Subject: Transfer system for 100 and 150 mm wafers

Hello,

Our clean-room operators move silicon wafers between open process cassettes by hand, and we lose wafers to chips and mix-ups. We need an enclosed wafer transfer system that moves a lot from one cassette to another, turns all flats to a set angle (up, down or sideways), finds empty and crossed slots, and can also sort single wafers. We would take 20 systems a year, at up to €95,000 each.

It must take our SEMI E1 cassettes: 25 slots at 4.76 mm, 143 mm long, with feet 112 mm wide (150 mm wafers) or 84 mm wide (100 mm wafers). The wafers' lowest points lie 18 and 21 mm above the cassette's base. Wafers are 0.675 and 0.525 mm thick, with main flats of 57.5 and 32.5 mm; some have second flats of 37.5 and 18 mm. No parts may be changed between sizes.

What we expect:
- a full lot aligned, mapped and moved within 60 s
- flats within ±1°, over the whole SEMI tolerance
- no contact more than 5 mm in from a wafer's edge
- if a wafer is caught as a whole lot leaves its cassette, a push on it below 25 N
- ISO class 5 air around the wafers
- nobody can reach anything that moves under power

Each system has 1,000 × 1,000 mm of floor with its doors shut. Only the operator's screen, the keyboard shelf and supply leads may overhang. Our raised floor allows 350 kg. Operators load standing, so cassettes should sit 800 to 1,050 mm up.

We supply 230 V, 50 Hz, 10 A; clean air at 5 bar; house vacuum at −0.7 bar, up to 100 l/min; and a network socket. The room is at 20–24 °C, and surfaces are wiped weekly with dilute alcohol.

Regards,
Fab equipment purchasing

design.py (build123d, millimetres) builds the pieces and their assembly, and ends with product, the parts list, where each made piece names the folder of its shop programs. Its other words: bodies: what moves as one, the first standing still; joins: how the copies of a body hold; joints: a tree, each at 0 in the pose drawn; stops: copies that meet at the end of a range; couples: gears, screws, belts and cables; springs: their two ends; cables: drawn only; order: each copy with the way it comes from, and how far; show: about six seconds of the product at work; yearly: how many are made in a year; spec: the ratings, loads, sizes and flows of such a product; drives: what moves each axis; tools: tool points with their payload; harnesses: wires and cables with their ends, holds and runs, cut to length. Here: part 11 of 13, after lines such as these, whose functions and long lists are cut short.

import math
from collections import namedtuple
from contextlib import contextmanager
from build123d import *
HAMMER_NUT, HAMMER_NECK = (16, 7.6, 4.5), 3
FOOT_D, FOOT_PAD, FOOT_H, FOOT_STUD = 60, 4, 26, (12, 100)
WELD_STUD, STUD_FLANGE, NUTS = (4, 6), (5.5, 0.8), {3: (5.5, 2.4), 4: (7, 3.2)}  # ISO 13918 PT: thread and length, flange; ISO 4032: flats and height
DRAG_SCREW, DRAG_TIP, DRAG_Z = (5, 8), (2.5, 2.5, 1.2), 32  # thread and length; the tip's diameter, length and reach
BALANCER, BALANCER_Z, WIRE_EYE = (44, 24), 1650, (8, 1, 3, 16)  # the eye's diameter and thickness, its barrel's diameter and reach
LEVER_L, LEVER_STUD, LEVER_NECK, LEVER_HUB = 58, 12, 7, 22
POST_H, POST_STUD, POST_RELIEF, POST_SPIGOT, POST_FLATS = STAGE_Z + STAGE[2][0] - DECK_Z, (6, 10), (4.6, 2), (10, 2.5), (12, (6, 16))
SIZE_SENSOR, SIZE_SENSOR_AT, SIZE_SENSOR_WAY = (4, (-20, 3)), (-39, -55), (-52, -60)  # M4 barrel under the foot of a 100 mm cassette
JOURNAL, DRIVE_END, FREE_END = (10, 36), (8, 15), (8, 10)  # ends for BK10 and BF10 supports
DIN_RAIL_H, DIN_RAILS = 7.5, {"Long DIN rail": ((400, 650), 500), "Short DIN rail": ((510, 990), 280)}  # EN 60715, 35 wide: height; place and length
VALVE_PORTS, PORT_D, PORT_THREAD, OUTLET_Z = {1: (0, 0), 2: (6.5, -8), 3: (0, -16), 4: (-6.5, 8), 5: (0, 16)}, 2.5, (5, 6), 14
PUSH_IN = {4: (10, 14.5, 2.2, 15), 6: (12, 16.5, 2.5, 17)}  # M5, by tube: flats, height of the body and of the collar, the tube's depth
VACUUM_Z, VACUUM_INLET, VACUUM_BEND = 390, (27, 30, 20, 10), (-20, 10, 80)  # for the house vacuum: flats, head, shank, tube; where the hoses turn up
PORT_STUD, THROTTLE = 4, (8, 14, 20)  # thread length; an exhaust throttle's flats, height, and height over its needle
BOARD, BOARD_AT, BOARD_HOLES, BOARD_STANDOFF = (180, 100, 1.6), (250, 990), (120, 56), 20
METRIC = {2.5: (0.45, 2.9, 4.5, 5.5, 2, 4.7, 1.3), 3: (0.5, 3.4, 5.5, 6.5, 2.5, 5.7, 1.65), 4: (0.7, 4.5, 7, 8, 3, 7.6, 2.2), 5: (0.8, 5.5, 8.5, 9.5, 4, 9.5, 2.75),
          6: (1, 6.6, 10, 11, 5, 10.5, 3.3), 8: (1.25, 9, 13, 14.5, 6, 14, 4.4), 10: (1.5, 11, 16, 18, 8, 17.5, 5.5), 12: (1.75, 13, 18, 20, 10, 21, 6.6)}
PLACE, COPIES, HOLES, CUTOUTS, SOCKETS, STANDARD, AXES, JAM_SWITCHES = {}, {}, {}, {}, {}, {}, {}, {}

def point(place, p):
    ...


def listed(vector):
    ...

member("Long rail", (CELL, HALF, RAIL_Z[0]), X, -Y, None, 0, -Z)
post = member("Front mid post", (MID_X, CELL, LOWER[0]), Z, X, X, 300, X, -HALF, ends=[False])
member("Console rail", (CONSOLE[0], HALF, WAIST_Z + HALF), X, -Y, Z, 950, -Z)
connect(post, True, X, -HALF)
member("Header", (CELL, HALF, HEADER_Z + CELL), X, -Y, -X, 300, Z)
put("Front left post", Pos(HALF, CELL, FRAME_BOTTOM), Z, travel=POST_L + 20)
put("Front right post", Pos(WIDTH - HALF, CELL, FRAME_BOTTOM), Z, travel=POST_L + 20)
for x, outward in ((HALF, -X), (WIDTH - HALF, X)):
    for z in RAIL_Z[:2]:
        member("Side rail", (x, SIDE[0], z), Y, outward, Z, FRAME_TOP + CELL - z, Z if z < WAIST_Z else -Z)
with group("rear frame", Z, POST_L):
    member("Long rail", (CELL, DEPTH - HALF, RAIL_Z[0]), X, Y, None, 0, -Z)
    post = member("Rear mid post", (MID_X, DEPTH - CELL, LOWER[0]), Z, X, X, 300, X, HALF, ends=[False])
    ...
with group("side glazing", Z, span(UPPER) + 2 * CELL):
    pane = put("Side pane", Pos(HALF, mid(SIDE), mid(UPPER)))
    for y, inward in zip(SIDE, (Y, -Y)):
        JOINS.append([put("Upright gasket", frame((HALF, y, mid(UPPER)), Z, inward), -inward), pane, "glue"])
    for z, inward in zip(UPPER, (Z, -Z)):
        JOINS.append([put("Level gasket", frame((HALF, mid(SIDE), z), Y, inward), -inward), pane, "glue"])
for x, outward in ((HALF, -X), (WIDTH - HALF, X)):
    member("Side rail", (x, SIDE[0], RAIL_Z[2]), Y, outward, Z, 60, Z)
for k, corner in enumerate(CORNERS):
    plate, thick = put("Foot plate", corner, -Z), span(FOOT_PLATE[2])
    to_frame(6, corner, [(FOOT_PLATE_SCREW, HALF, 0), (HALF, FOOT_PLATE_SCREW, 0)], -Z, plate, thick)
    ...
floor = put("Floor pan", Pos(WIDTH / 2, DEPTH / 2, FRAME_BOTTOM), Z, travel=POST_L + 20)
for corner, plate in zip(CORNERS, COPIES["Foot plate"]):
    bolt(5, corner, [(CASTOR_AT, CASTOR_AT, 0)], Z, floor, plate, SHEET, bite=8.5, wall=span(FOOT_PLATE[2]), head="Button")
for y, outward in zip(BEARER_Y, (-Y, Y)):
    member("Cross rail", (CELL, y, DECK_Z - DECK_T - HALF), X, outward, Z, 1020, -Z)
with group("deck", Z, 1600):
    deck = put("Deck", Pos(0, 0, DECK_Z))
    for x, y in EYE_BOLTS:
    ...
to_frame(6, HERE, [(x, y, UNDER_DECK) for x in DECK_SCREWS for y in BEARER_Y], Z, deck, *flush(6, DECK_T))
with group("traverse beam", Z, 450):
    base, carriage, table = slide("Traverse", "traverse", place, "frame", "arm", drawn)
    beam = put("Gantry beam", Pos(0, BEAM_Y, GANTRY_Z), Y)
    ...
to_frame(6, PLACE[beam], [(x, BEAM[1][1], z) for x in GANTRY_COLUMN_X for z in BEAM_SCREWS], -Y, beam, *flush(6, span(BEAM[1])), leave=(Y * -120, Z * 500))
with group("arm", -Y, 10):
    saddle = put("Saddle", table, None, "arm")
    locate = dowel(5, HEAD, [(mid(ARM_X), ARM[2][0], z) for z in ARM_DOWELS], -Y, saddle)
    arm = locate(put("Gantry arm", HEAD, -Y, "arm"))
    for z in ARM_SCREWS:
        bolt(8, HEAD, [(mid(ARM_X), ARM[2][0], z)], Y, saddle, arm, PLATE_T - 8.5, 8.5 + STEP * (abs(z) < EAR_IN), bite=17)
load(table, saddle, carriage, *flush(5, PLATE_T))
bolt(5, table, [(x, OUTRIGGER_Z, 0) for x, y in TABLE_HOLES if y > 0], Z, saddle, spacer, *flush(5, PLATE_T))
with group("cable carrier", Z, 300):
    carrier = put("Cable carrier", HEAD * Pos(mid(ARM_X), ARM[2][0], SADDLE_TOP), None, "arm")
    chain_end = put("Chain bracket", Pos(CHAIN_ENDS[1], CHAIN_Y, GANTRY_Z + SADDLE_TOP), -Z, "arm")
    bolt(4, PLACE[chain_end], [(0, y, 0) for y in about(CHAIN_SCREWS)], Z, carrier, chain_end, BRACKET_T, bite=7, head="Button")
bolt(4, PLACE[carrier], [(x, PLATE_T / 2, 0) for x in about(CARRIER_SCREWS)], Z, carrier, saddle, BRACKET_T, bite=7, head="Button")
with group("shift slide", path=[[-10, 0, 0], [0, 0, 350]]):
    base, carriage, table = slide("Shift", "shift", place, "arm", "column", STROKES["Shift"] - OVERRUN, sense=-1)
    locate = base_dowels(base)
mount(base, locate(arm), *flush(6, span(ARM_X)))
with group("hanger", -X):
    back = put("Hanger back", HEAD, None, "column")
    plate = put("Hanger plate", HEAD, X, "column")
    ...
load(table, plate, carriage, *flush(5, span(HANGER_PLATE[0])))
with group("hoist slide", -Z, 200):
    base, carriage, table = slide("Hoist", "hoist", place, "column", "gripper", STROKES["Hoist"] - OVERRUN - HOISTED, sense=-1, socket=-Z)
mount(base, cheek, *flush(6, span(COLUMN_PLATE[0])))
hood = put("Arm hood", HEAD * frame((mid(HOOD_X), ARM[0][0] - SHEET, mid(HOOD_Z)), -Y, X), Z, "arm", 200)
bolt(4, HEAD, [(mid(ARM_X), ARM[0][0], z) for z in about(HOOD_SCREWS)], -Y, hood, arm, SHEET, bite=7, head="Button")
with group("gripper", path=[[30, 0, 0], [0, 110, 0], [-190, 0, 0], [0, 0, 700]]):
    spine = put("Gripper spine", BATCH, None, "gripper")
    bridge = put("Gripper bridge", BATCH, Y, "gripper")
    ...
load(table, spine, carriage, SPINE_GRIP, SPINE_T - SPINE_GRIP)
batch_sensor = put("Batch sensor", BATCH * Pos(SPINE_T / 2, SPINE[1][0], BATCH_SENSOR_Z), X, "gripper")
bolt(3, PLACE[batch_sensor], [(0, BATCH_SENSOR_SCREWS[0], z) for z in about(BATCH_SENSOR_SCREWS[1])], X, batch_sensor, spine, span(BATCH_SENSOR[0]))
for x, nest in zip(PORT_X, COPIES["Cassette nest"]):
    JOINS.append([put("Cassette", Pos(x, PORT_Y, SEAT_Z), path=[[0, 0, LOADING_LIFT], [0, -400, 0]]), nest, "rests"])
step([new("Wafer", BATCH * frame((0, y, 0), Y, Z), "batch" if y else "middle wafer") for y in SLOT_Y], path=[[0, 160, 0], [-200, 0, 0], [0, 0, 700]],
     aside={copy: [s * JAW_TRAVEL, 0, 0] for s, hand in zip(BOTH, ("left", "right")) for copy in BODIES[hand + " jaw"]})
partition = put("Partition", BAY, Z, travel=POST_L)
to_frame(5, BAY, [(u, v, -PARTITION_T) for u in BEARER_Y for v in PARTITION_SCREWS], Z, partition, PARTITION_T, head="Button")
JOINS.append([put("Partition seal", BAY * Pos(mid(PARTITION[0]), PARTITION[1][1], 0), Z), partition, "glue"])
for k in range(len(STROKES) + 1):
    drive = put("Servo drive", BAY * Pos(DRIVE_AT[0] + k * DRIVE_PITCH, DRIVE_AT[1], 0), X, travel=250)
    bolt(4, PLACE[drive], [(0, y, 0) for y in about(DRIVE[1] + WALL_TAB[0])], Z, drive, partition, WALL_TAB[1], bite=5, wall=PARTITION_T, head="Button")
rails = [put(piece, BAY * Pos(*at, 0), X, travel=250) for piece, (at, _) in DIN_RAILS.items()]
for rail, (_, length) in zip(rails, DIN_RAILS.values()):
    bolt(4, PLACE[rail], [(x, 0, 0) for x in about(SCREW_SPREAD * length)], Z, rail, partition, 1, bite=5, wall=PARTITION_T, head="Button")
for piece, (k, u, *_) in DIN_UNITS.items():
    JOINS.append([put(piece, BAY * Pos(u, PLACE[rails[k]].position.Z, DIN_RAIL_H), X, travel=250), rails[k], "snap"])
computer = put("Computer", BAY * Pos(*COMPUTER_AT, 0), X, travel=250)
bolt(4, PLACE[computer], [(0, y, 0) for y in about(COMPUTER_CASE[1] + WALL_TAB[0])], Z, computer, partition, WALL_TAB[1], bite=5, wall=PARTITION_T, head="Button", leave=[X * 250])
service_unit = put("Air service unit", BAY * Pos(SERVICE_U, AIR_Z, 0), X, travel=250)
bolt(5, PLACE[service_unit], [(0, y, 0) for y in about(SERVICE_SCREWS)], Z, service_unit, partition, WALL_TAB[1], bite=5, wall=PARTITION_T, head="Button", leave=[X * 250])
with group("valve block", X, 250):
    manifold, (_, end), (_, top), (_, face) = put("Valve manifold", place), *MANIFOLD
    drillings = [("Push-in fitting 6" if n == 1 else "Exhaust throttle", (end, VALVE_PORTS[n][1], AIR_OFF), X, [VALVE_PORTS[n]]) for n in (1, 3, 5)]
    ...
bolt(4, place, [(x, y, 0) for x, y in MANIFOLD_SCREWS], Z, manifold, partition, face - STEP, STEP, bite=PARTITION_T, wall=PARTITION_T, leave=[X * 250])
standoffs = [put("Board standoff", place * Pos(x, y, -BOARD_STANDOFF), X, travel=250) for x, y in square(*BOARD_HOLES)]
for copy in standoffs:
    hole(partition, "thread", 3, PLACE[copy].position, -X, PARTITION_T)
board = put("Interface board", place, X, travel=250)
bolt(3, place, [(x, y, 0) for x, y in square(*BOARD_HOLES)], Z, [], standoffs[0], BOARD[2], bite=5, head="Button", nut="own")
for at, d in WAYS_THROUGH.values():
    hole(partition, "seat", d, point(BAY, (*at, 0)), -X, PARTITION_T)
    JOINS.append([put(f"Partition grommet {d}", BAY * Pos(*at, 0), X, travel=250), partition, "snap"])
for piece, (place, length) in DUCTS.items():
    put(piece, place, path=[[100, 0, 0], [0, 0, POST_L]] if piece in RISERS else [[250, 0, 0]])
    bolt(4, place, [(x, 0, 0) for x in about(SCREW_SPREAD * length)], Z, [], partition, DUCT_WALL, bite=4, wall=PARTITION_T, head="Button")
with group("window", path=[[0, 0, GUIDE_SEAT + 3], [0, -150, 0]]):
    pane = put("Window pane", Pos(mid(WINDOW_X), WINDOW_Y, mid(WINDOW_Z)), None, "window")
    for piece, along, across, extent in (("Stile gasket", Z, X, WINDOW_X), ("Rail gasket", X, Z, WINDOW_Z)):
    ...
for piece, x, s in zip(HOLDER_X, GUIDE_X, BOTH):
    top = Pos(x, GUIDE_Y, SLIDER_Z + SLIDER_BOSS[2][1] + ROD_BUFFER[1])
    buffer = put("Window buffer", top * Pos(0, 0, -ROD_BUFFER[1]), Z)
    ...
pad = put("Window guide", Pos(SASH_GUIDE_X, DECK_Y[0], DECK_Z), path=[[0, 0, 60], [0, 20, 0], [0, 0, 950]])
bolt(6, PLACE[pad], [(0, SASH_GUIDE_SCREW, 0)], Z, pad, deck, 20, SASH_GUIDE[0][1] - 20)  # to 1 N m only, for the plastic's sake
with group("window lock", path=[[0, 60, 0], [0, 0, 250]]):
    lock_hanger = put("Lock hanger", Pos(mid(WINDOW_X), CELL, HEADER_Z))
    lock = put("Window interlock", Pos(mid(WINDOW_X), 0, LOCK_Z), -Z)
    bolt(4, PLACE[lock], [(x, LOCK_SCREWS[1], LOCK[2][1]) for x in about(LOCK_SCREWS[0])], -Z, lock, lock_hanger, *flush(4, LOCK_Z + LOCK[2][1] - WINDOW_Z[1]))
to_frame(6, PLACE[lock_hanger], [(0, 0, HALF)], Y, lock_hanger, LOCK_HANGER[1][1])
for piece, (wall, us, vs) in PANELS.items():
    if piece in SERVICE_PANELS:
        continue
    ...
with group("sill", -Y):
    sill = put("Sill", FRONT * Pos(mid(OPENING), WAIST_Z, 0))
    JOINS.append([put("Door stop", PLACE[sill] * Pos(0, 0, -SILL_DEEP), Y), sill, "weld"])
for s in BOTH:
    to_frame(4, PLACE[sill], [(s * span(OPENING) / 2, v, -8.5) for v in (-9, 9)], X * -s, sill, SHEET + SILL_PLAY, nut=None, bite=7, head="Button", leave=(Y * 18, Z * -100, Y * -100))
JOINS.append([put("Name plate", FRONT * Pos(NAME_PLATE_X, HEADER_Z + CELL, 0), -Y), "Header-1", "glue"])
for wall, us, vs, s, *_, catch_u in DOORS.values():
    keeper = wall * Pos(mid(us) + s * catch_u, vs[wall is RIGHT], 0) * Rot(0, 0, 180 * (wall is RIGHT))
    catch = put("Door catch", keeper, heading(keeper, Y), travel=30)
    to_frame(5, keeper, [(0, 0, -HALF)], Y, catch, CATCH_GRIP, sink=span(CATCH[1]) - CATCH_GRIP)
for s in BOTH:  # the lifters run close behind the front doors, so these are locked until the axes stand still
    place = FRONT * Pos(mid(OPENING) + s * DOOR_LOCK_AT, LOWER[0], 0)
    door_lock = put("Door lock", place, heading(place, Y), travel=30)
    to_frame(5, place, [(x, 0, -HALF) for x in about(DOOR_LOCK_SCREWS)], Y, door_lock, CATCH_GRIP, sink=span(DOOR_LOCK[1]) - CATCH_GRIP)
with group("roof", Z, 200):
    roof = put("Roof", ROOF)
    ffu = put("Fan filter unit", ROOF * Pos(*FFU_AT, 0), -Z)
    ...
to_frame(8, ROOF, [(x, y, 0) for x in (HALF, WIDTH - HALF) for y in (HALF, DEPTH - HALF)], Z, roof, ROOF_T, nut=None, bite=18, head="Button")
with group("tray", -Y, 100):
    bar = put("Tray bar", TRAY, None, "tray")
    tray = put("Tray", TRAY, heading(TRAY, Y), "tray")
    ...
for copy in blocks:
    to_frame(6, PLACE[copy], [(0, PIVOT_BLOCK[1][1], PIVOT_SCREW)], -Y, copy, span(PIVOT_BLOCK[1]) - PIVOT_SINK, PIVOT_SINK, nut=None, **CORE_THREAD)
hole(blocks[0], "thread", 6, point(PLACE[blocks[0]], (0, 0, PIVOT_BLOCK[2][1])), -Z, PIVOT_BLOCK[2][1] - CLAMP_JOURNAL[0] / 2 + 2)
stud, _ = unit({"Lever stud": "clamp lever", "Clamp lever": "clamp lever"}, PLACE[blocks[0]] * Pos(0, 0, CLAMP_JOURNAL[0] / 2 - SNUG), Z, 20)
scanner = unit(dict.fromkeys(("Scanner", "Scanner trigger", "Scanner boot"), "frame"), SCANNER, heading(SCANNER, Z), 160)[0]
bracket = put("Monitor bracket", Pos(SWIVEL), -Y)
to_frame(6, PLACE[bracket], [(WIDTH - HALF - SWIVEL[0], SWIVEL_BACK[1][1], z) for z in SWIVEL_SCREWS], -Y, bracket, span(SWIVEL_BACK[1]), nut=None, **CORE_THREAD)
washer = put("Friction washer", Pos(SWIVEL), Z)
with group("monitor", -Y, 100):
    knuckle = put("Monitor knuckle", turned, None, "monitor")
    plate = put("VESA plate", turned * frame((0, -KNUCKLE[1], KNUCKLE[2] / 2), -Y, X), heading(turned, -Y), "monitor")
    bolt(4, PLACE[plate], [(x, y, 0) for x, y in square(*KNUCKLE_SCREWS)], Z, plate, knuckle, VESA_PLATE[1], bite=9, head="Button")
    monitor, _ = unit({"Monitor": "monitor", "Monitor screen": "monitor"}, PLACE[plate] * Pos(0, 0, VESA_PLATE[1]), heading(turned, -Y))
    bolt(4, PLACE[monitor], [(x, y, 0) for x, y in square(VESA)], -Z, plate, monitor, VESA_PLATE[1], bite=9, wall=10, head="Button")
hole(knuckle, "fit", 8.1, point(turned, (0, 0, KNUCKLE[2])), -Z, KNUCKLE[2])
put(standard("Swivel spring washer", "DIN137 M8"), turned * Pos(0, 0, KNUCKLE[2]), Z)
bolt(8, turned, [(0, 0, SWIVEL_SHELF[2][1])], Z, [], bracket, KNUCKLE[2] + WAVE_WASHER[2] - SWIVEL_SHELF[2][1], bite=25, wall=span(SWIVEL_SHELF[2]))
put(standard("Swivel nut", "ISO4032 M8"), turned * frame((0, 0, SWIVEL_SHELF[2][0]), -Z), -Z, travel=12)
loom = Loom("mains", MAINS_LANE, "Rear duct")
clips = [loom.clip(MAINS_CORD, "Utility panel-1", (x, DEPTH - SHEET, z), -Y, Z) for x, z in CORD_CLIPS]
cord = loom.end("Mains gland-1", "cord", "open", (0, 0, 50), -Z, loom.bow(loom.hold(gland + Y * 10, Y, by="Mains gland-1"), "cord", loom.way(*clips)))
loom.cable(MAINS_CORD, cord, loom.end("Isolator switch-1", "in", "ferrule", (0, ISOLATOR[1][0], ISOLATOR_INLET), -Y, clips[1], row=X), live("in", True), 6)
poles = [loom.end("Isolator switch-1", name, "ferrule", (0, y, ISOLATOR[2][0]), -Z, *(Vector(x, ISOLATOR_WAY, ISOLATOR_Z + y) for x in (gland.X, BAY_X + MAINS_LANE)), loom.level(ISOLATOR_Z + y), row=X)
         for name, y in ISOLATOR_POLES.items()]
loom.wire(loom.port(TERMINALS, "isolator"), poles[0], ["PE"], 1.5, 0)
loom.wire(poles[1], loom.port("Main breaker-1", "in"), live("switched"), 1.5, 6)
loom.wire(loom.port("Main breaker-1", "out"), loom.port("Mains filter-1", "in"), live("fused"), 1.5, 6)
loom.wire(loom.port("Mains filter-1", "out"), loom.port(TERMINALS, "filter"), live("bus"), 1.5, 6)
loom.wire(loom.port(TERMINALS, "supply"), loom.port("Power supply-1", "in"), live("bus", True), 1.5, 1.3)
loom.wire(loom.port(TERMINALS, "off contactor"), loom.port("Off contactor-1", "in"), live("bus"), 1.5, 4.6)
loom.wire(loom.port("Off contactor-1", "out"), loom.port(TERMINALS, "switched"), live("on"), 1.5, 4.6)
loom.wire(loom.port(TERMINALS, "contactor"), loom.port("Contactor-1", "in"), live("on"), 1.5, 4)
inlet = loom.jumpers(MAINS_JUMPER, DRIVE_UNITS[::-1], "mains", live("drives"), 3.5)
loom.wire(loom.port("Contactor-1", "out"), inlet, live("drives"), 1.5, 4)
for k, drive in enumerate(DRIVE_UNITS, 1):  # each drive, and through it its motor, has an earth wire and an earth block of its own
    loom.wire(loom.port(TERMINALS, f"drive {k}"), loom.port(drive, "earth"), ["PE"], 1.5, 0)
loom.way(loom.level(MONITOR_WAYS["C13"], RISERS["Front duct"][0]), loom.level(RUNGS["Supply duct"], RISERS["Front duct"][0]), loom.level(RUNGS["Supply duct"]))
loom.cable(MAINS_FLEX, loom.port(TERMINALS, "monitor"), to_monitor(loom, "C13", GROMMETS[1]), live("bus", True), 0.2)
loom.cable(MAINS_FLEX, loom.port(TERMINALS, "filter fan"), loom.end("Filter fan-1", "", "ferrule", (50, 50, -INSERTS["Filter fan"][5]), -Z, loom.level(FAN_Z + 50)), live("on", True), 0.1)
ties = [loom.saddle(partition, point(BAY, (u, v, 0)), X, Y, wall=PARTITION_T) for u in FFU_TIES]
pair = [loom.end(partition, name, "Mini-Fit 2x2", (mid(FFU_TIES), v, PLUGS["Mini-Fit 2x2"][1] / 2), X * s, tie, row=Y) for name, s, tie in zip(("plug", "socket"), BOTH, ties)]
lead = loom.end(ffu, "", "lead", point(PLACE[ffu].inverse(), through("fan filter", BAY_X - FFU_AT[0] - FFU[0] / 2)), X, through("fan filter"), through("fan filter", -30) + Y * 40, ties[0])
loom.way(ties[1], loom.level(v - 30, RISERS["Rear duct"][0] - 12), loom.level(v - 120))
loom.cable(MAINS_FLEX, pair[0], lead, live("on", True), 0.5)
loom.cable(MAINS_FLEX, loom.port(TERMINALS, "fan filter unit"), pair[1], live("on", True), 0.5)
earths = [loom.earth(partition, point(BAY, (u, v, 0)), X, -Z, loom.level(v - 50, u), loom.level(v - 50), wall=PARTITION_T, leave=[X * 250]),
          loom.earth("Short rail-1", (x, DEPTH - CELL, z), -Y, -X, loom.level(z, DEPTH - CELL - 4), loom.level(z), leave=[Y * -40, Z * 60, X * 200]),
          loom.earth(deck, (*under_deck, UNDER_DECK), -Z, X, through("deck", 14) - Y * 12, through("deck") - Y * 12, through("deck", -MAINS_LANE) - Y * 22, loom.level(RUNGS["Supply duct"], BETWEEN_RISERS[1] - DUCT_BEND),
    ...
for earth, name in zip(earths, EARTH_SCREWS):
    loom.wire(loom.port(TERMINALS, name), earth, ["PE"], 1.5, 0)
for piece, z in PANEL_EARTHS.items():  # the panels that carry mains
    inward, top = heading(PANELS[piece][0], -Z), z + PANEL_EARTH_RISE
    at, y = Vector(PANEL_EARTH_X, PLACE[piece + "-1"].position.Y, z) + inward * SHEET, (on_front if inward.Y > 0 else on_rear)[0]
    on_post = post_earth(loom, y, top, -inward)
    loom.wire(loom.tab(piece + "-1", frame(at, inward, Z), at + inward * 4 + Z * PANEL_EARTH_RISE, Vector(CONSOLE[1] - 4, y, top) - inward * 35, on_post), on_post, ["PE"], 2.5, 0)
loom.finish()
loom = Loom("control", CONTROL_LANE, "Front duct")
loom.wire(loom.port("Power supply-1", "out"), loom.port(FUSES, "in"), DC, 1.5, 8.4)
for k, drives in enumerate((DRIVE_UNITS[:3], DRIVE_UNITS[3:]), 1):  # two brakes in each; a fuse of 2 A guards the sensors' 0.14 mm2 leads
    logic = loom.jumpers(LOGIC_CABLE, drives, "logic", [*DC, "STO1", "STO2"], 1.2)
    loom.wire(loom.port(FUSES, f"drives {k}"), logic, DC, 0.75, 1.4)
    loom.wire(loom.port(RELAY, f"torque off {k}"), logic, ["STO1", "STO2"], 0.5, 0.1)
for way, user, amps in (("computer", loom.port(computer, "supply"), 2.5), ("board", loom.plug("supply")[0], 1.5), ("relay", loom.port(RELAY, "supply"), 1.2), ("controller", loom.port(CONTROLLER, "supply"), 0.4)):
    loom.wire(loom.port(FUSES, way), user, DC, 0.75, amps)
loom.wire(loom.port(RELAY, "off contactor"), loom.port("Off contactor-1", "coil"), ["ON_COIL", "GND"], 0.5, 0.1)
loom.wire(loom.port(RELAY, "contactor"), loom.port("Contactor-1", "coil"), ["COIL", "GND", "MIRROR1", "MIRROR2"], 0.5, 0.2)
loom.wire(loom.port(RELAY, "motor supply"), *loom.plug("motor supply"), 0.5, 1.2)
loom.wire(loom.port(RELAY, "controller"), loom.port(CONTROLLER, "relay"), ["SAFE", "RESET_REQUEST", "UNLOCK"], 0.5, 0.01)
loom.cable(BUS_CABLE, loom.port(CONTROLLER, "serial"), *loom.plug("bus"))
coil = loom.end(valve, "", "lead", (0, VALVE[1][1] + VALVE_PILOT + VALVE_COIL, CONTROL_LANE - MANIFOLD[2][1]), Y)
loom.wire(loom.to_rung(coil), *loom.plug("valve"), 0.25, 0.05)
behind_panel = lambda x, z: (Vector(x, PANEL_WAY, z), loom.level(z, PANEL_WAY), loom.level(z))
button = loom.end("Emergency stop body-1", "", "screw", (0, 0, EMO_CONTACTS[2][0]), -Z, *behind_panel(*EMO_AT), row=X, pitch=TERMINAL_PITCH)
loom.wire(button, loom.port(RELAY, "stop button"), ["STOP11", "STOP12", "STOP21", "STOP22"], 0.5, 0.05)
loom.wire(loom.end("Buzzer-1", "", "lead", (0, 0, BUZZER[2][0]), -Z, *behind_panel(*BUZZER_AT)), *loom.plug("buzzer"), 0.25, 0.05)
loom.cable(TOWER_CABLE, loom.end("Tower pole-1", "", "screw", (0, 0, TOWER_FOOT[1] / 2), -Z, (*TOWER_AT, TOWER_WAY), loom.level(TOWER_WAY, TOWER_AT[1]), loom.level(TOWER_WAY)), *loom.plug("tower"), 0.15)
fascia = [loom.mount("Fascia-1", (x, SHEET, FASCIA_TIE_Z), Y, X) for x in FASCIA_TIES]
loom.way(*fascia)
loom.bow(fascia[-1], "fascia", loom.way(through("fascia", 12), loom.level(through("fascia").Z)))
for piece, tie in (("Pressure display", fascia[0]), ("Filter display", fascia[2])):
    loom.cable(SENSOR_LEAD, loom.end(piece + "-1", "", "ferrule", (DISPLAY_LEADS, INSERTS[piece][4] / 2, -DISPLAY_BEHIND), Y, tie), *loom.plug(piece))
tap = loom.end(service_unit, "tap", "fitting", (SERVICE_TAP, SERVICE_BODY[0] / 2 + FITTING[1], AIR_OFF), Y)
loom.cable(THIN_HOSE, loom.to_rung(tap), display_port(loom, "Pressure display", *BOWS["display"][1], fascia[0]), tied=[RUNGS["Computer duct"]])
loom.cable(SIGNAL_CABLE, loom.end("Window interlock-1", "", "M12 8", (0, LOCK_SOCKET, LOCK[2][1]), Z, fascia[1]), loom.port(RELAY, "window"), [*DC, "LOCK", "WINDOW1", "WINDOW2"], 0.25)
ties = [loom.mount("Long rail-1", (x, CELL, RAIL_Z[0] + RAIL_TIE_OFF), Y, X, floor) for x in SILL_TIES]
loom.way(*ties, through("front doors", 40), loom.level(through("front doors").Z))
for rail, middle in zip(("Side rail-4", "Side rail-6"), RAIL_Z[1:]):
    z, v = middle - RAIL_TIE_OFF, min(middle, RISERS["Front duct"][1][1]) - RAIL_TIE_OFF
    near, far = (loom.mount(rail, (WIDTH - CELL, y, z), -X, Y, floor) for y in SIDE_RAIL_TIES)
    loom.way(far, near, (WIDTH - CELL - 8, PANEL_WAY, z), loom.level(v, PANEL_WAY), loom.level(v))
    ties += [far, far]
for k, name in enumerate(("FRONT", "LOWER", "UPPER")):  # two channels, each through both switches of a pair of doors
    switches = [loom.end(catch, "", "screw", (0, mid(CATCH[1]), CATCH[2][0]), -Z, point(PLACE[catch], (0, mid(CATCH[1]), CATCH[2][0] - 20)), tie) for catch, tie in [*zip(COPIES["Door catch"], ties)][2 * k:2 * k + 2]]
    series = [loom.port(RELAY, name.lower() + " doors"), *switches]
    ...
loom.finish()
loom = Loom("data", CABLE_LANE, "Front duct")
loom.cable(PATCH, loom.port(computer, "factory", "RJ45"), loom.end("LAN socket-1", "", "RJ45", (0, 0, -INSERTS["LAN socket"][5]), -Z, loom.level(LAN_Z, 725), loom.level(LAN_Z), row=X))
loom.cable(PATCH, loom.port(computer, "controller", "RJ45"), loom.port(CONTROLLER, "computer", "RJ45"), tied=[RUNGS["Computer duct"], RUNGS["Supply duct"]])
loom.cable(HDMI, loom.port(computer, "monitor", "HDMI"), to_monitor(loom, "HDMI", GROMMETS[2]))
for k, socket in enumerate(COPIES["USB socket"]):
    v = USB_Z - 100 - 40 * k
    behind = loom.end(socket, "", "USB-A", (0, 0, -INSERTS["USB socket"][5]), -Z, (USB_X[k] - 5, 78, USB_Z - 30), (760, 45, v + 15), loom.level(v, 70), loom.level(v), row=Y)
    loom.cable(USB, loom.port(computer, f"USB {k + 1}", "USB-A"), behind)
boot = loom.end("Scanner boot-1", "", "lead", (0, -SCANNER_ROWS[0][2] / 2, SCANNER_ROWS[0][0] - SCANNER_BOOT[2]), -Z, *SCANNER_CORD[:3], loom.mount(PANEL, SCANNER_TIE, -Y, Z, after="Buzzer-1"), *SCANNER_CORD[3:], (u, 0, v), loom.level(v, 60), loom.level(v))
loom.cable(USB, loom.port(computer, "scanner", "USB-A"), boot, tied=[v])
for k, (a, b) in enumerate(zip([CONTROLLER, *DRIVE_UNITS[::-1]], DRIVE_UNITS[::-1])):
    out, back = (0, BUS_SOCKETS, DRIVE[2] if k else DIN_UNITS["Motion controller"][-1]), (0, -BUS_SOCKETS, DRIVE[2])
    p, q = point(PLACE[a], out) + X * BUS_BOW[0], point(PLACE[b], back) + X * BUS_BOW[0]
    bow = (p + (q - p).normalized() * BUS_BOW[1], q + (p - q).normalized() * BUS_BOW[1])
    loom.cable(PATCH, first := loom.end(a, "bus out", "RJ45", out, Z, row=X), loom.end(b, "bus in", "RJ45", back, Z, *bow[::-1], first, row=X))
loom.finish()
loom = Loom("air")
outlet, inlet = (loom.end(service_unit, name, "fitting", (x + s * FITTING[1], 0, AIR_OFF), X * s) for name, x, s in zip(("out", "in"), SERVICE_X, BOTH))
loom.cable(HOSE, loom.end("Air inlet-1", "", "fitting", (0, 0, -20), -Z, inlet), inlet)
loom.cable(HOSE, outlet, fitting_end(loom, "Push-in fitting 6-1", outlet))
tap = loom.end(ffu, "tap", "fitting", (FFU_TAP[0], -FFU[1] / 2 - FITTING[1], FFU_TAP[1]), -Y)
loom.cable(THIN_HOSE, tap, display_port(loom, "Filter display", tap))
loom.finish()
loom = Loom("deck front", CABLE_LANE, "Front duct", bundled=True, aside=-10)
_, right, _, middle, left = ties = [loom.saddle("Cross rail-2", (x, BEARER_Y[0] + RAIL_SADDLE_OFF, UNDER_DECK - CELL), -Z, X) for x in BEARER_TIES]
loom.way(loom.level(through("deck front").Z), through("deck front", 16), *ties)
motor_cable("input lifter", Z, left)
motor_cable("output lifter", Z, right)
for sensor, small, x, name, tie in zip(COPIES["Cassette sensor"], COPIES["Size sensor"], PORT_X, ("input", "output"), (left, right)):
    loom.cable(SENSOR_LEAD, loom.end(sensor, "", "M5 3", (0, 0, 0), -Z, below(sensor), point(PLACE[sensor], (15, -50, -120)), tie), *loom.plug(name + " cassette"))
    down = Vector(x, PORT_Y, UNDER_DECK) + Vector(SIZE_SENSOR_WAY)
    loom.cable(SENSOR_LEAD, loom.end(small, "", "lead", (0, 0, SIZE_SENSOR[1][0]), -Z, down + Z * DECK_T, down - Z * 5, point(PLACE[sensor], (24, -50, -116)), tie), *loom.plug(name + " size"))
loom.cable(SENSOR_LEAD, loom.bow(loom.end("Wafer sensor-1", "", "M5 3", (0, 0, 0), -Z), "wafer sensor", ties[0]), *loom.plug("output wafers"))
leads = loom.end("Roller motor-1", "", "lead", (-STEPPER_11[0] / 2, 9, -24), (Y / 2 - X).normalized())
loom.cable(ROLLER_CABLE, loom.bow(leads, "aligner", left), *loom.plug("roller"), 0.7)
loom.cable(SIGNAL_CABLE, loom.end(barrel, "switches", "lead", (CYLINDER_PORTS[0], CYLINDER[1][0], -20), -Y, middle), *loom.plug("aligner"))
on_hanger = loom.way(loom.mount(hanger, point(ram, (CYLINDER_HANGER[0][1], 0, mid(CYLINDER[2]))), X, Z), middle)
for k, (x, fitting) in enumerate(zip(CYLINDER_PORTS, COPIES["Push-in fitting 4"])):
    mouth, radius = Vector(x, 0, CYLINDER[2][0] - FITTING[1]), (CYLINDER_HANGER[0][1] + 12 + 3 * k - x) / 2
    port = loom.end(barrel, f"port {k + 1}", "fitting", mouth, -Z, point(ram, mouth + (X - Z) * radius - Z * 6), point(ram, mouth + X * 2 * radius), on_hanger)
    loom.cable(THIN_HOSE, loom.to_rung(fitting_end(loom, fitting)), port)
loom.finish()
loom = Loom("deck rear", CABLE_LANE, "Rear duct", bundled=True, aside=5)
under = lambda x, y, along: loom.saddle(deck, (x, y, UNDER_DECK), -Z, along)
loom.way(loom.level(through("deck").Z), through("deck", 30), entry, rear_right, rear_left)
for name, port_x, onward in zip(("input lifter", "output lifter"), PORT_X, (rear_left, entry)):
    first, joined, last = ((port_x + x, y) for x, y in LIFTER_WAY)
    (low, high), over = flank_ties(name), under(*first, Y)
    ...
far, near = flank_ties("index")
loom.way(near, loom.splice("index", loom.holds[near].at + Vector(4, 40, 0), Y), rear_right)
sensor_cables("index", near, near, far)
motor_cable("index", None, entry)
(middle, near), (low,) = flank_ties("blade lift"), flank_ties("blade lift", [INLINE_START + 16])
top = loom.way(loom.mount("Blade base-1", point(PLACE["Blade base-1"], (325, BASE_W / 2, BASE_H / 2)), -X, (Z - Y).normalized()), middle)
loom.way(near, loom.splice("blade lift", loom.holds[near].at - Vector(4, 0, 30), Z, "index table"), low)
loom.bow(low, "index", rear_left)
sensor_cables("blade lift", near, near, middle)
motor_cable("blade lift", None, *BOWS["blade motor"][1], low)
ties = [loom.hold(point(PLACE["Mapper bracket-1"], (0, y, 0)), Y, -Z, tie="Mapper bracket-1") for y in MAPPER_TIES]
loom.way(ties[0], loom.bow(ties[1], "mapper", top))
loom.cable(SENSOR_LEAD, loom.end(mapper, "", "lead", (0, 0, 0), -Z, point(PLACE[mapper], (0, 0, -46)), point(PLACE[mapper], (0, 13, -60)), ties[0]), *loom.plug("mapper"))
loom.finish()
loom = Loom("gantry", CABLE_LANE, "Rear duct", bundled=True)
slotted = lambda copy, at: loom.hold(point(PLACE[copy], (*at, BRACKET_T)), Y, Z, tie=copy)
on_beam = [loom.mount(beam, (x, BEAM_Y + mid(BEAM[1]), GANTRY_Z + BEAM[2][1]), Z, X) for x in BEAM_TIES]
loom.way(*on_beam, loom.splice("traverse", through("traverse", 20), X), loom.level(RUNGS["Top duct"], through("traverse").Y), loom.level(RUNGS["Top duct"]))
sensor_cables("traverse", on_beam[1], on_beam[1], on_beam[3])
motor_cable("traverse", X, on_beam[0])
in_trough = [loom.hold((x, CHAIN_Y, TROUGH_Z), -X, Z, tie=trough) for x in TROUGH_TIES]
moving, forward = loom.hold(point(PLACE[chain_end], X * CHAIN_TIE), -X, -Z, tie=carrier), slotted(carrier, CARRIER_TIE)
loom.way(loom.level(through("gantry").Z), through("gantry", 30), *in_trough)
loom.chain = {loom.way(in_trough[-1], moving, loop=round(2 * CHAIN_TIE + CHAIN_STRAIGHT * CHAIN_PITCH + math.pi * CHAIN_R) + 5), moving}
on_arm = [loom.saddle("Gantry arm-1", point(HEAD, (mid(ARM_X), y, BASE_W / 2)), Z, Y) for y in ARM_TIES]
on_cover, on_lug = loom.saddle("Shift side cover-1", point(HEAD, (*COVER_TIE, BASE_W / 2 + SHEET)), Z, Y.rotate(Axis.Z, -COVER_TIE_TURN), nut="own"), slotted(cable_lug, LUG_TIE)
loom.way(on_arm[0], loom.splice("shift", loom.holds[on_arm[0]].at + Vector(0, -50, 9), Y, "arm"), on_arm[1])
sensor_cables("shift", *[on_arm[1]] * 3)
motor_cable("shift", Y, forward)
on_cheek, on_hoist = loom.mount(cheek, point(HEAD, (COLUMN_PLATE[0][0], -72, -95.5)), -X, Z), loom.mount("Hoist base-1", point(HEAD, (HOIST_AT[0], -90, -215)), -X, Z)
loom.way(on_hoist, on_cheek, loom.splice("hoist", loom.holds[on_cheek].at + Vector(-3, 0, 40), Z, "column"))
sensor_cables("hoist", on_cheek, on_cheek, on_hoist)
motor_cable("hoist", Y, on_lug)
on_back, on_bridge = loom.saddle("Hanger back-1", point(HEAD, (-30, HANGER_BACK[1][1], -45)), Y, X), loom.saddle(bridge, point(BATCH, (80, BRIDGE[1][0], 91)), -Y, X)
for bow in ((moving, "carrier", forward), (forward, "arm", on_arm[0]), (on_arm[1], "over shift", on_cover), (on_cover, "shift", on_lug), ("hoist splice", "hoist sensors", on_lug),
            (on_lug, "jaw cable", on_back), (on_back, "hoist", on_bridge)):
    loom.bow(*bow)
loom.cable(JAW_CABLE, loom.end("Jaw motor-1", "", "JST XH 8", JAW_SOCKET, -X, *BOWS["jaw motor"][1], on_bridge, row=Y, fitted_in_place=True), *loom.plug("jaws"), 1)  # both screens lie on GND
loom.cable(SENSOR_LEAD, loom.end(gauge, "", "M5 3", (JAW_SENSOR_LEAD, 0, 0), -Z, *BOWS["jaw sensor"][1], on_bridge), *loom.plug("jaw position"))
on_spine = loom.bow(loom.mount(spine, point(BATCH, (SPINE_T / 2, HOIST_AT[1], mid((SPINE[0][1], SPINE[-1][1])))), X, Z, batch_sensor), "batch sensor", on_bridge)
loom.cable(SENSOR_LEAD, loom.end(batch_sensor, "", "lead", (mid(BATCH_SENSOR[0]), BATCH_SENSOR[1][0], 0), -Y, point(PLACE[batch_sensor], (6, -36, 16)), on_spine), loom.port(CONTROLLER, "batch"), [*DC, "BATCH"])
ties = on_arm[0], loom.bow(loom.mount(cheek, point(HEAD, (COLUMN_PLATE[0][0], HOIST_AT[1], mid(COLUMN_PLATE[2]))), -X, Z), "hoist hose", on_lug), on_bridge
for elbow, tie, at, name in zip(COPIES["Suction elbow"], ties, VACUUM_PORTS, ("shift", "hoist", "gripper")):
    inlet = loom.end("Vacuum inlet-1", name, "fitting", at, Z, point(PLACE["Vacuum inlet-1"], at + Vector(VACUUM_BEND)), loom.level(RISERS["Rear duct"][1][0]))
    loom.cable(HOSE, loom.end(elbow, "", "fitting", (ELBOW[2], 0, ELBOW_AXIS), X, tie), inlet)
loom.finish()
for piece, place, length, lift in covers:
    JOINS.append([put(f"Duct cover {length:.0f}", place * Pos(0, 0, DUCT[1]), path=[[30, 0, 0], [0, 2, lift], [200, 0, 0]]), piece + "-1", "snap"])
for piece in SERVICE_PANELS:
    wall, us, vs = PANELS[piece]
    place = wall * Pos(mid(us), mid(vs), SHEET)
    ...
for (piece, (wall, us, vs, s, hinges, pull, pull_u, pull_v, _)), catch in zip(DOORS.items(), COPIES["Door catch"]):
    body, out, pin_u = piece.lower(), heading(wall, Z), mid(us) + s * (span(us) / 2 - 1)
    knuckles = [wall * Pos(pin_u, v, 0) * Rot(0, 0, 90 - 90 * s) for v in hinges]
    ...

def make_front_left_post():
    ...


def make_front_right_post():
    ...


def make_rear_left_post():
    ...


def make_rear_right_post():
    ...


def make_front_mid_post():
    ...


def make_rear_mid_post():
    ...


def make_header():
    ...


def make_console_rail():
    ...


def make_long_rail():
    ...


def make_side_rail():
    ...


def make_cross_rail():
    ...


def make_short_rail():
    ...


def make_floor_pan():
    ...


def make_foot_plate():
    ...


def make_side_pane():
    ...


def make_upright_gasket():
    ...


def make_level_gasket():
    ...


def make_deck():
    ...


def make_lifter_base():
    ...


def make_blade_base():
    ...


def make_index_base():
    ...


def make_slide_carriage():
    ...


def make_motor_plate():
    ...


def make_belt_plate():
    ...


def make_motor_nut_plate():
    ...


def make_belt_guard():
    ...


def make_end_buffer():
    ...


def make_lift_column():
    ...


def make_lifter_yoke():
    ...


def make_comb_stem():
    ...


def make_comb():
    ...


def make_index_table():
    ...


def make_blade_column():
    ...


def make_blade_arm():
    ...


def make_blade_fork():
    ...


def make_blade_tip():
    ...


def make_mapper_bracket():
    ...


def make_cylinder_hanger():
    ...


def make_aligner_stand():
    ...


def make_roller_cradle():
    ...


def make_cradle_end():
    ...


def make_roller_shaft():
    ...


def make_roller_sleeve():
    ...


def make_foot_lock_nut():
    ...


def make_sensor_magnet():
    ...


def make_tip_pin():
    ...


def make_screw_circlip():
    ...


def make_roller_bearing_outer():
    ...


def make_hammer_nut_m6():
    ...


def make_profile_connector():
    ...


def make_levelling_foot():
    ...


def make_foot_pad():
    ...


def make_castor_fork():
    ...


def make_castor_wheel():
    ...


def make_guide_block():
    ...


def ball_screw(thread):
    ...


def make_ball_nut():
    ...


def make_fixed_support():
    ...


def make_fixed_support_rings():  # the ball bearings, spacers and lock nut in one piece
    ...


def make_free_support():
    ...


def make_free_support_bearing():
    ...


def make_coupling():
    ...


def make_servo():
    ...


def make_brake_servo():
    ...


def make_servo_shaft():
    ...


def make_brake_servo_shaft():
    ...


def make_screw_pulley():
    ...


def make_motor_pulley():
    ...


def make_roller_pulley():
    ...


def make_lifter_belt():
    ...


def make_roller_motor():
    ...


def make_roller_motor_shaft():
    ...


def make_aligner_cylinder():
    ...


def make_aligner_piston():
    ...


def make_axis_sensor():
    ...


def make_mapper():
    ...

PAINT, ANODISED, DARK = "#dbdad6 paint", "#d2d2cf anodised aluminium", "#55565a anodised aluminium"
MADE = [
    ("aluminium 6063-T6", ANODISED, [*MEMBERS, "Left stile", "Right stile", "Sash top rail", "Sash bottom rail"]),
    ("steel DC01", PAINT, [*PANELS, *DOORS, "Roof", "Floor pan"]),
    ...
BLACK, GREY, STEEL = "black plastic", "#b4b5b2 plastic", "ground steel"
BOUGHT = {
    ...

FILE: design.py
    "profile rail and carriage miniature 15, long, 6.37 kN, with wipers, cut to length": {"Guide block": ("bearing steel", STEEL, 92), **{n: ("bearing steel", STEEL, round(1.06 * int(n.split()[-1]))) for n in COPIES if n.startswith("Guide rail")}},
    "ball screw and nut 12 x 4, 8.8 kN, with grease nipple, cut to length": {"Ball nut": ("bearing steel", "grey steel", 137), **{n: ("bearing steel", "bright steel", round(0.92 * int(n.split()[-1]))) for n in COPIES if n.startswith("Ball screw")}},
    "fixed screw support BK10, block 60 x 39, axis 22 high, with lock nut": {"Fixed support": ("steel C45", "blackened steel", 328), "Fixed support rings": ("bearing steel", STEEL, 34)},
    "floating screw support with bearing 608, block 60 x 39, axis 22 high": {"Free support": ("steel C45", "blackened steel", 234), "Free support bearing": ("bearing steel", STEEL, 13)},
    "bellows coupling 2 N m, 25 x 32, bore 8, clamp hubs": {"Coupling": ("aluminium", "aluminium", 30)},
    "AC servo motor 40 flange, 230 V 0.1 kW, 0.32 N m, 3000 rpm, one-cable encoder": {"Servo": ("aluminium", "black paint", 463), "Servo shaft": ("steel C45", STEEL, 18)},
    "AC servo motor 40 flange, 230 V 0.1 kW, 0.32 N m, 3000 rpm, one-cable encoder, brake 0.32 N m 24 V": {"Brake servo": ("aluminium", "black paint", 660), "Brake servo shaft": ("steel C45", STEEL, 18)},
    "timing pulley HTD 3M, 40 teeth, 9 mm belt, bore 8": {"Screw pulley": ("aluminium", "aluminium", 42)},
    "timing pulley HTD 3M, 20 teeth, 9 mm belt, bore 8": {"Motor pulley": ("aluminium", "aluminium", 10)},
    "timing pulley GT2, 30 teeth, 6 mm belt, bore 5": {"Roller pulley": ("aluminium", "aluminium", 9)},
    "timing belt HTD 3M, 9 wide, endless, 225 long": {"Lifter belt": ("rubber PU", "black rubber", 6)},
    "timing belt GT2, 6 wide, endless, 200 long": {"Roller belt": ("rubber PU", "black rubber", 2)},
    "two-phase stepper motor, 28 flange x 32, shaft 5 x 20, 0.06 N m": {"Roller motor": ("aluminium", "black paint", 85), "Roller motor shaft": ("steel", STEEL, 25)},
    "NEMA 17 stepper motor 0.26 N m with encoder and right- and left-hand lead screw Tr6 x 2": {"Jaw motor": ("aluminium", "black paint", 200), "Jaw screw": ("stainless steel 303", STEEL, 65),
                                                                                                 "Left jaw nut": ("acetal (POM)", BLACK, 9), "Right jaw nut": ("acetal (POM)", BLACK, 9)},
    "guided double-acting air cylinder, bore 16, stroke 31, with two reed switches": {"Aligner cylinder": ("aluminium", "aluminium", 330), "Aligner piston": ("steel", STEEL, 110)},
    "Hall home and limit switch, unipolar 8 mT, slotted foot, PNP 24 V": {"Axis sensor": ("PBT", BLACK, 4)},
    "laser mapping sensor 10.8 x 31 x 20, convergent, class 1, PNP 24 V": {"Mapper": ("PC", BLACK, 13)},
    "photoelectric sensor, diffuse, 50 mm, PNP 24 V": {"Cassette sensor": ("PBT", BLACK, 10)},
    "photoelectric sensor, M4 barrel, diffuse, 5 mm, PNP 24 V": {"Size sensor": ("stainless steel 303", "stainless steel", 2)},
    "retro-reflective laser sensor, polarised, class 1, PNP 24 V": {"Wafer sensor": ("PBT", BLACK, 13)},
    "laser sensor 10.8 x 31 x 20, background suppression, 200 mm, class 1, PNP 24 V": {"Batch sensor": ("PBT", BLACK, 13)},
    "micro-prism reflector on a foot": {"Reflector": ("ABS", BLACK, 9)},
    "magnetic position sensor, absolute, 50 mm, 0 to 10 V, 24 V": {"Jaw position sensor": ("PBT", BLACK, 12)},
    "linear ball bush 12 x 21 x 57": {"Window bush": ("bearing steel", STEEL, 80)},
    "hardened guide rod 12 h6, cut to length": {"Window rod": ("hardened shaft steel", "chrome", 640)},
    "bar handle 12 x 156, feet at 132, M4": {"Window handle": ("stainless steel 304", "polished stainless steel", 150)},
    "set screw with nylon tip M5 x 8, socket 2.5": {"Drag screw": ("stainless steel 304", "stainless steel", 0.8), "Drag screw tip": ("PA6", "white plastic", 0.02)},
    "constant-force spring balancer 28 N, 700 mm of wire": {"Spring balancer": ("PA6", BLACK, 120)},
    "swaged eye for 1.2 mm wire rope, hole 4.3": {"Wire eye": ("stainless steel 304", "stainless steel", 0.8)},
    "shaft circlip DIN 471 8 x 0.8, groove 7.6 x 0.9": {"Screw circlip": ("spring steel", "blackened spring steel", 0.24)},
    "slotted spring pin ISO 8752 2 x 4, heavy duty": {"Tip pin": ("stainless spring steel 301", "stainless steel", 0.06)},
    "hardened dowel pin ISO 8734 8 m6 x 40": {"Pivot pin": ("bearing steel", STEEL, 16)},
    "electromagnetic guard lock with coded safety switch, 24 V 5 W, 250 N": {"Window interlock": ("PBT", BLACK, 180), "Interlock target": ("steel", "zinc steel", 90)},
    "electromagnetic door lock with hold monitor, 2 channels, 24 V 5 W, 250 N, with armature": {"Door lock": ("PBT", BLACK, 180), "Lock armature": ("steel", "zinc steel", 93)},
    "butt hinge 70 x 60, aluminium": {"Hinge frame leaf": ("aluminium", ANODISED, 24), "Hinge door leaf": ("aluminium", ANODISED, 15)},
    "weld-on earth tab 6.3 x 0.8, cranked": {"Earth tab": ("steel", "bright steel", 0.8)},
    "coded magnetic safety switch, 2 channels, with 40 N door catch and actuator": {"Door catch": ("PA6", BLACK, 22), "Door strike": ("steel", "zinc steel", 15)},
    "snap-in flush pull 86 x 56": {"Front pull": ("ABS", "#c4c4c0 plastic", 20), "Front pull pocket": ("ABS", BLACK, 6)},
    "snap-in flush pull 34 x 98": {"Side pull": ("ABS", BLACK, 14)},
    "digital air pressure switch, panel clip, 24 V 1 W": {"Pressure display": ("ABS", "#96958f plastic", 70), "Pressure display screen": ("PC", "#62605a plastic", 1)},
    "digital differential pressure gauge 250 Pa, panel clip, 24 V 1 W": {"Filter display": ("ABS", "#d5d1c0 plastic", 70), "Filter display screen": ("PC", "#8b8878 plastic", 1)},
    "snap-in USB-A panel socket": {"USB socket": ("ABS", BLACK, 8)},
    "snap-in RJ45 panel coupler": {"LAN socket": ("ABS", BLACK, 12)},
    "snap-in louvred filter fan 148 x 148, 55 m3/h, 230 V 19 W": {"Filter fan": ("ABS V0", GREY, 1000)},
    "friction washer 24 x 8.4 x 1, nylon": {"Friction washer": ("PA6", "white plastic", 0.5)},
    "buzzer 24 V 0.5 W": {"Buzzer": ("ABS", BLACK, 12)},
    "emergency stop button 22 mm, 40 mm head, twist release, 2 NC, with guard ring": {"Emergency stop body": ("PA6", "#e0c010 plastic", 55), "Emergency stop head": ("PA6", "#c0281e plastic", 14), "Emergency stop nut": ("PA6", BLACK, 4)},
    "main isolator 16 A, 2 poles and earth terminal, shrouded, 22 mm centre fixing": {"Isolator plate": ("PA6", "#e0c010 plastic", 25), "Isolator knob": ("PA6", "#c0281e plastic", 18), "Isolator switch": ("PA6 V0", BLACK, 110)},
    "bulkhead push-in fitting 6 mm, M14 x 1": {"Air inlet": ("brass", "nickel", 25), "Air inlet nut": ("brass", "nickel", 4)},
    "bulkhead push-in distributor M20 x 1, 10 mm tube to three of 6 mm": {"Vacuum inlet": ("brass", "nickel", 120), "Vacuum inlet nut": ("brass", "nickel", 8)},
    "push-in pneumatic fitting M5, 6 mm tube, swivel elbow": {"Suction elbow": ("PBT", GREY, 5)},
    "cable gland M20 x 1.5": {"Mains gland": ("PA6", BLACK, 11), "Mains gland nut": ("PA6", BLACK, 2)},
    "light tower 40 mm, 3 segments, tube 110, LED 24 V 3 W": {"Tower foot": ("ABS", BLACK, 50), "Tower pole": ("aluminium", "#d9d5c6 paint", 96), "Green lamp": ("PC", "#1f9a48 plastic", 40),
                                                              "Amber lamp": ("PC", "#ee9412 plastic", 40), "Red lamp": ("PC", "#c8281e plastic", 40)},
    "adjustable clamping lever M6 x 12, lever 58 mm": {"Lever stud": ("steel", "blackened steel", 10), "Clamp lever": ("zinc", "#e8602c paint", 40)},
    "hand barcode scanner, USB 5 V 0.5 W": {"Scanner": ("ABS", GREY, 120), "Scanner trigger": ("ABS", BLACK, 2), "Scanner boot": ("PVC", BLACK, 4)},
    "LCD monitor 17 inch, VESA 100, 230 V 20 W": {"Monitor": ("ABS", "#17181a plastic", 2000), "Monitor screen": ("glass", "#0d0e0e plastic", 700)},
    "low-profile fan filter unit 575 x 575 x 150, H14, 460 m3/h, 230 V 100 W, with lead": {"Fan filter unit": ("aluminium", "aluminium", 12000)},
    **{f"DIN rail 35 x 7.5, cut to {length}": {piece: ("steel", "zinc steel", round(0.34 * length))} for piece, (_, length) in DIN_RAILS.items()},
    "servo drive 230 V 100 W with safe torque off": {"Servo drive": ("PC-ABS V0", "#2c2d30 plastic", 800)},
    "circuit breaker 2 poles C10, DIN rail": {"Main breaker": ("PA6 V0", "white plastic", 230)},
    "contactor 9 A, coil 24 V, DIN rail": {"Contactor": ("PA6 V0", GREY, 360)},
    "installation contactor 20 A, 2 poles, coil 24 V, DIN rail": {"Off contactor": ("PA6 V0", GREY, 130)},
    "configurable safety relay 24 V 5 W, 20 inputs, DIN rail": {"Safety relay": ("PA6 V0", "#e0c010 plastic", 420)},
    "rail power supply 24 V 10 A 240 W": {"Power supply": ("aluminium", "aluminium", 900)},
    "terminal blocks 1.5 mm2, row of 40 with bridges and earth terminals, DIN rail": {"Mains terminals": ("PA6 V0", GREY, 220)},
    "fuse terminal block 24 V, two ways of 4 A and four of 2 A, DIN rail": {"Fuse terminals": ("PA6 V0", GREY, 180)},
    "motion controller, 9 axes, 24 V 10 W, DIN rail": {"Motion controller": ("PC-ABS V0", "#2c2d30 plastic", 450)},
    "fanless industrial computer 24 V 60 W": {"Computer": ("aluminium", "black paint", 3200)},
    "mains filter 250 V 10 A": {"Mains filter": ("steel", "zinc steel", 350)},
    "air service unit G1/8, shut-off valve and filter-regulator": {"Air service unit": ("aluminium", GREY, 380)},
    "solenoid valve 5/2 for a sub-base, 18 wide, spring return, 24 V 1 W, with leads and gasket": {"Solenoid valve": ("aluminium", "#e6e4dc paint", 65)},
    **{f"push-in pneumatic fitting M5, {tube} mm tube, straight, 10 bar": {f"Push-in fitting {tube}": ("brass", "nickel", grams)} for tube, grams in zip(PUSH_IN, (6, 8))},
    "exhaust throttle with sintered silencer, M5": {"Exhaust throttle": ("brass", "brass", 5)},
    "drag chain 18 x 37 inside, R 75, 13 links, with end brackets": {"Drag chain": ("PA6-GF30", BLACK, 190), "Chain bracket": ("PA6-GF30", BLACK, 20)},
    "end cap for profile 40 x 80, trimmed to 78": {"Column cap": ("PA6", BLACK, 12)},
    "open wafer cassette 150 mm, 25 slots": {"Cassette": ("PP ESD", "#3f86a8 plastic", 330)},
    "silicon wafer 150 mm": {"Wafer": ("silicon", "grey steel", 27.5)},
}


def thread(male, d, pitch, start, end):
    return {"male": male, "d": d, "pitch": pitch, "from": list(start), "to": list(end)}


def axial(male, d, pitch, z0, z1):
    return [thread(male, d, pitch, (0, 0, z0), (0, 0, z1))]

THREADS = {"Hammer nut M5": axial(False, 5, 0.8, HAMMER_NECK, -HAMMER_NUT[2]), "Hammer nut M6": axial(False, 6, 1, HAMMER_NECK, -HAMMER_NUT[2]), "Levelling foot": axial(True, 12, 1.75, FOOT_H, FOOT_H + FOOT_STUD[1]),
           "Stage post": axial(True, POST_STUD[0], 1, -POST_RELIEF[1], -POST_STUD[1]), "Lever stud": axial(True, 6, 1, 0, LEVER_STUD), "Drag screw": axial(True, 5, 0.8, DRAG_TIP[2], DRAG_SCREW[1]), "Fixed support rings": [thread(False, 10, 1, (-26, 0, 0), (-34, 0, 0))],
           "Emergency stop body": axial(True, 22, 1.5, 0, -20), "Emergency stop nut": axial(False, 22, 1.5, 0, -6), "Isolator plate": axial(True, 22, 1.5, 0, -14), "Isolator switch": axial(False, 22, 1.5, 0, -15),
           "Weld stud": axial(True, WELD_STUD[0], 0.7, STUD_FLANGE[1], WELD_STUD[1]), "Size sensor": axial(True, SIZE_SENSOR[0], 0.7, *SIZE_SENSOR[1]),
           "Board standoff": axial(True, 3, 0.5, 0, -6) + axial(False, 3, 0.5, BOARD_STANDOFF, BOARD_STANDOFF - 7),
           **dict.fromkeys(("Push-in fitting 4", "Push-in fitting 6", "Exhaust throttle", "Suction elbow"), axial(True, PORT_THREAD[0], 0.8, 0, -PORT_STUD)),
           "Vacuum inlet": axial(True, 20, 1, 0, -VACUUM_INLET[2]), "Vacuum inlet nut": axial(False, 20, 1, 0, -5),
           "Air inlet": axial(True, 14, 1, 0, -20), "Air inlet nut": axial(False, 14, 1, 0, -4), "Mains gland": axial(True, 20, 1.5, 0, -10), "Mains gland nut": axial(False, 20, 1.5, 0, -5),
           **{name: axial(True, 10, 1, -JOURNAL[1], -20) for name in COPIES if name.startswith("Ball screw")}}
PIECES = {name: {"folder": name.lower().replace(" ", "_"), "material": material, "finish": finish} for material, finish, names in MADE for name in names}
PIECES |= {name: {"bought": bought, "material": material, "finish": finish, "grams": grams} for bought, parts in BOUGHT.items() for name, (material, finish, grams) in parts.items()}
for name, entry in PIECES.items():
    tapped = [thread(False, h.d, METRIC[h.d][0], h.at, listed(Vector(h.at) + Vector(h.along) * h.depth)) for h in HOLES.get(name, {}).values() if h.kind == "thread"]
    if tapped or name in THREADS:
        entry["threads"] = tapped + THREADS.get(name, [])
for name in ("Cassette", "Wafer"):
    PIECES[name]["prop"] = True
PIECES["Screw circlip"]["flexible"] = True
PIECES |= {name: {"bought": bought, **({"finish": "stainless steel"} if name.startswith("Button") else {})} for name, bought in STANDARD.items()}


WIRE_ENDS = [point(PLACE[eye], (WIRE_EYE[3], 0, WIRE_EYE[2] / 2)) for eye in COPIES["Wire eye"]]


def copies(piece, shape):
    return [PLACE[copy] * shape for copy in COPIES[piece]]


if __name__ == "__main__":
    assembly = Compound(children=[
        *copies("Long rail", make_long_rail()),  # Long rail
        *copies("Profile connector", make_profile_connector()),  # Profile connector
        *copies("Hammer nut M6", make_hammer_nut_m6()),  # Hammer nut M6
        *copies("Front mid post", make_front_mid_post()),  # Front mid post
        *copies("Console rail", make_console_rail()),  # Console rail
        *copies("Header", make_header()),  # Header
        *copies("Front left post", make_front_left_post()),  # Front left post
        *copies("Front right post", make_front_right_post()),  # Front right post
        *copies("Side rail", make_side_rail()),  # Side rail
        *copies("Rear mid post", make_rear_mid_post()),  # Rear mid post
        *copies("Cross rail", make_cross_rail()),  # Cross rail
        *copies("Short rail", make_short_rail()),  # Short rail
        *copies("Rear left post", make_rear_left_post()),  # Rear left post
        *copies("Rear right post", make_rear_right_post()),  # Rear right post
        *copies("Side pane", make_side_pane()),  # Side pane
        *copies("Upright gasket", make_upright_gasket()),  # Upright gasket
        *copies("Level gasket", make_level_gasket()),  # Level gasket
        *copies("Foot plate", make_foot_plate()),  # Foot plate
        *copies("Castor fork", make_castor_fork()),  # Castor fork
        *copies("Castor wheel", make_castor_wheel()),  # Castor wheel
        *copies("Levelling foot", make_levelling_foot()),  # Levelling foot
        *copies("Foot pad", make_foot_pad()),  # Foot pad
        *copies("Foot lock nut", make_foot_lock_nut()),  # Foot lock nut
        *copies("Floor pan", make_floor_pan()),  # Floor pan
        *copies("Deck", make_deck()),  # Deck
        *copies("Lifter base", make_lifter_base()),  # Lifter base
        *copies("Guide block", make_guide_block()),  # Guide block
        *copies("Ball screw 340", ball_screw(340)),  # Ball screw 340
        *copies("Ball nut", make_ball_nut()),  # Ball nut
        *copies("Slide carriage", make_slide_carriage()),  # Slide carriage
        *copies("Sensor magnet", make_sensor_magnet()),  # Sensor magnet
        *copies("Fixed support", make_fixed_support()),  # Fixed support
        *copies("Fixed support rings", make_fixed_support_rings()),  # Fixed support rings
        *copies("End buffer", make_end_buffer()),  # End buffer
        *copies("Free support", make_free_support()),  # Free support
        *copies("Free support bearing", make_free_support_bearing()),  # Free support bearing
        *copies("Screw circlip", make_screw_circlip()),  # Screw circlip
        *copies("Belt plate", make_belt_plate()),  # Belt plate
        *copies("Brake servo", make_brake_servo()),  # Brake servo
        *copies("Brake servo shaft", make_brake_servo_shaft()),  # Brake servo shaft
        *copies("Motor pulley", make_motor_pulley()),  # Motor pulley
        *copies("Motor nut plate", make_motor_nut_plate()),  # Motor nut plate
        *copies("Screw pulley", make_screw_pulley()),  # Screw pulley
        *copies("Lifter belt", make_lifter_belt()),  # Lifter belt
        *copies("Belt guard", make_belt_guard()),  # Belt guard
        *copies("Axis sensor", make_axis_sensor()),  # Axis sensor
        *copies("Lift column", make_lift_column()),  # Lift column
        *copies("Lifter yoke", make_lifter_yoke()),  # Lifter yoke
        *copies("Comb stem", make_comb_stem()),  # Comb stem
        *copies("Comb", make_comb()),  # Comb
        *copies("Index base", make_index_base()),  # Index base
        *copies("Ball screw 245", ball_screw(245)),  # Ball screw 245
        *copies("Coupling", make_coupling()),  # Coupling
        *copies("Motor plate", make_motor_plate()),  # Motor plate
        *copies("Servo", make_servo()),  # Servo
        *copies("Servo shaft", make_servo_shaft()),  # Servo shaft
        *copies("Blade base", make_blade_base()),  # Blade base
        *copies("Blade column", make_blade_column()),  # Blade column
        *copies("Index table", make_index_table()),  # Index table
        *copies("Blade arm", make_blade_arm()),  # Blade arm
        *copies("Mapper bracket", make_mapper_bracket()),  # Mapper bracket
        *copies("Mapper", make_mapper()),  # Mapper
        *copies("Blade fork", make_blade_fork()),  # Blade fork
        *copies("Blade tip", make_blade_tip()),  # Blade tip
        *copies("Tip pin", make_tip_pin()),  # Tip pin
        *copies("Aligner cylinder", make_aligner_cylinder()),  # Aligner cylinder
        *copies("Aligner piston", make_aligner_piston()),  # Aligner piston
        *copies("Cylinder hanger", make_cylinder_hanger()),  # Cylinder hanger
        *copies("Aligner stand", make_aligner_stand()),  # Aligner stand
        *copies("Roller motor", make_roller_motor()),  # Roller motor
        *copies("Roller motor shaft", make_roller_motor_shaft()),  # Roller motor shaft
        *copies("Roller pulley", make_roller_pulley()),  # Roller pulley
        *copies("Roller cradle", make_roller_cradle()),  # Roller cradle
        *copies("Roller shaft", make_roller_shaft()),  # Roller shaft
        *copies("Roller sleeve", make_roller_sleeve()),  # Roller sleeve
        *copies("Cradle end", make_cradle_end()),  # Cradle end
        *copies("Roller bearing outer", make_roller_bearing_outer()),  # Roller bearing outer
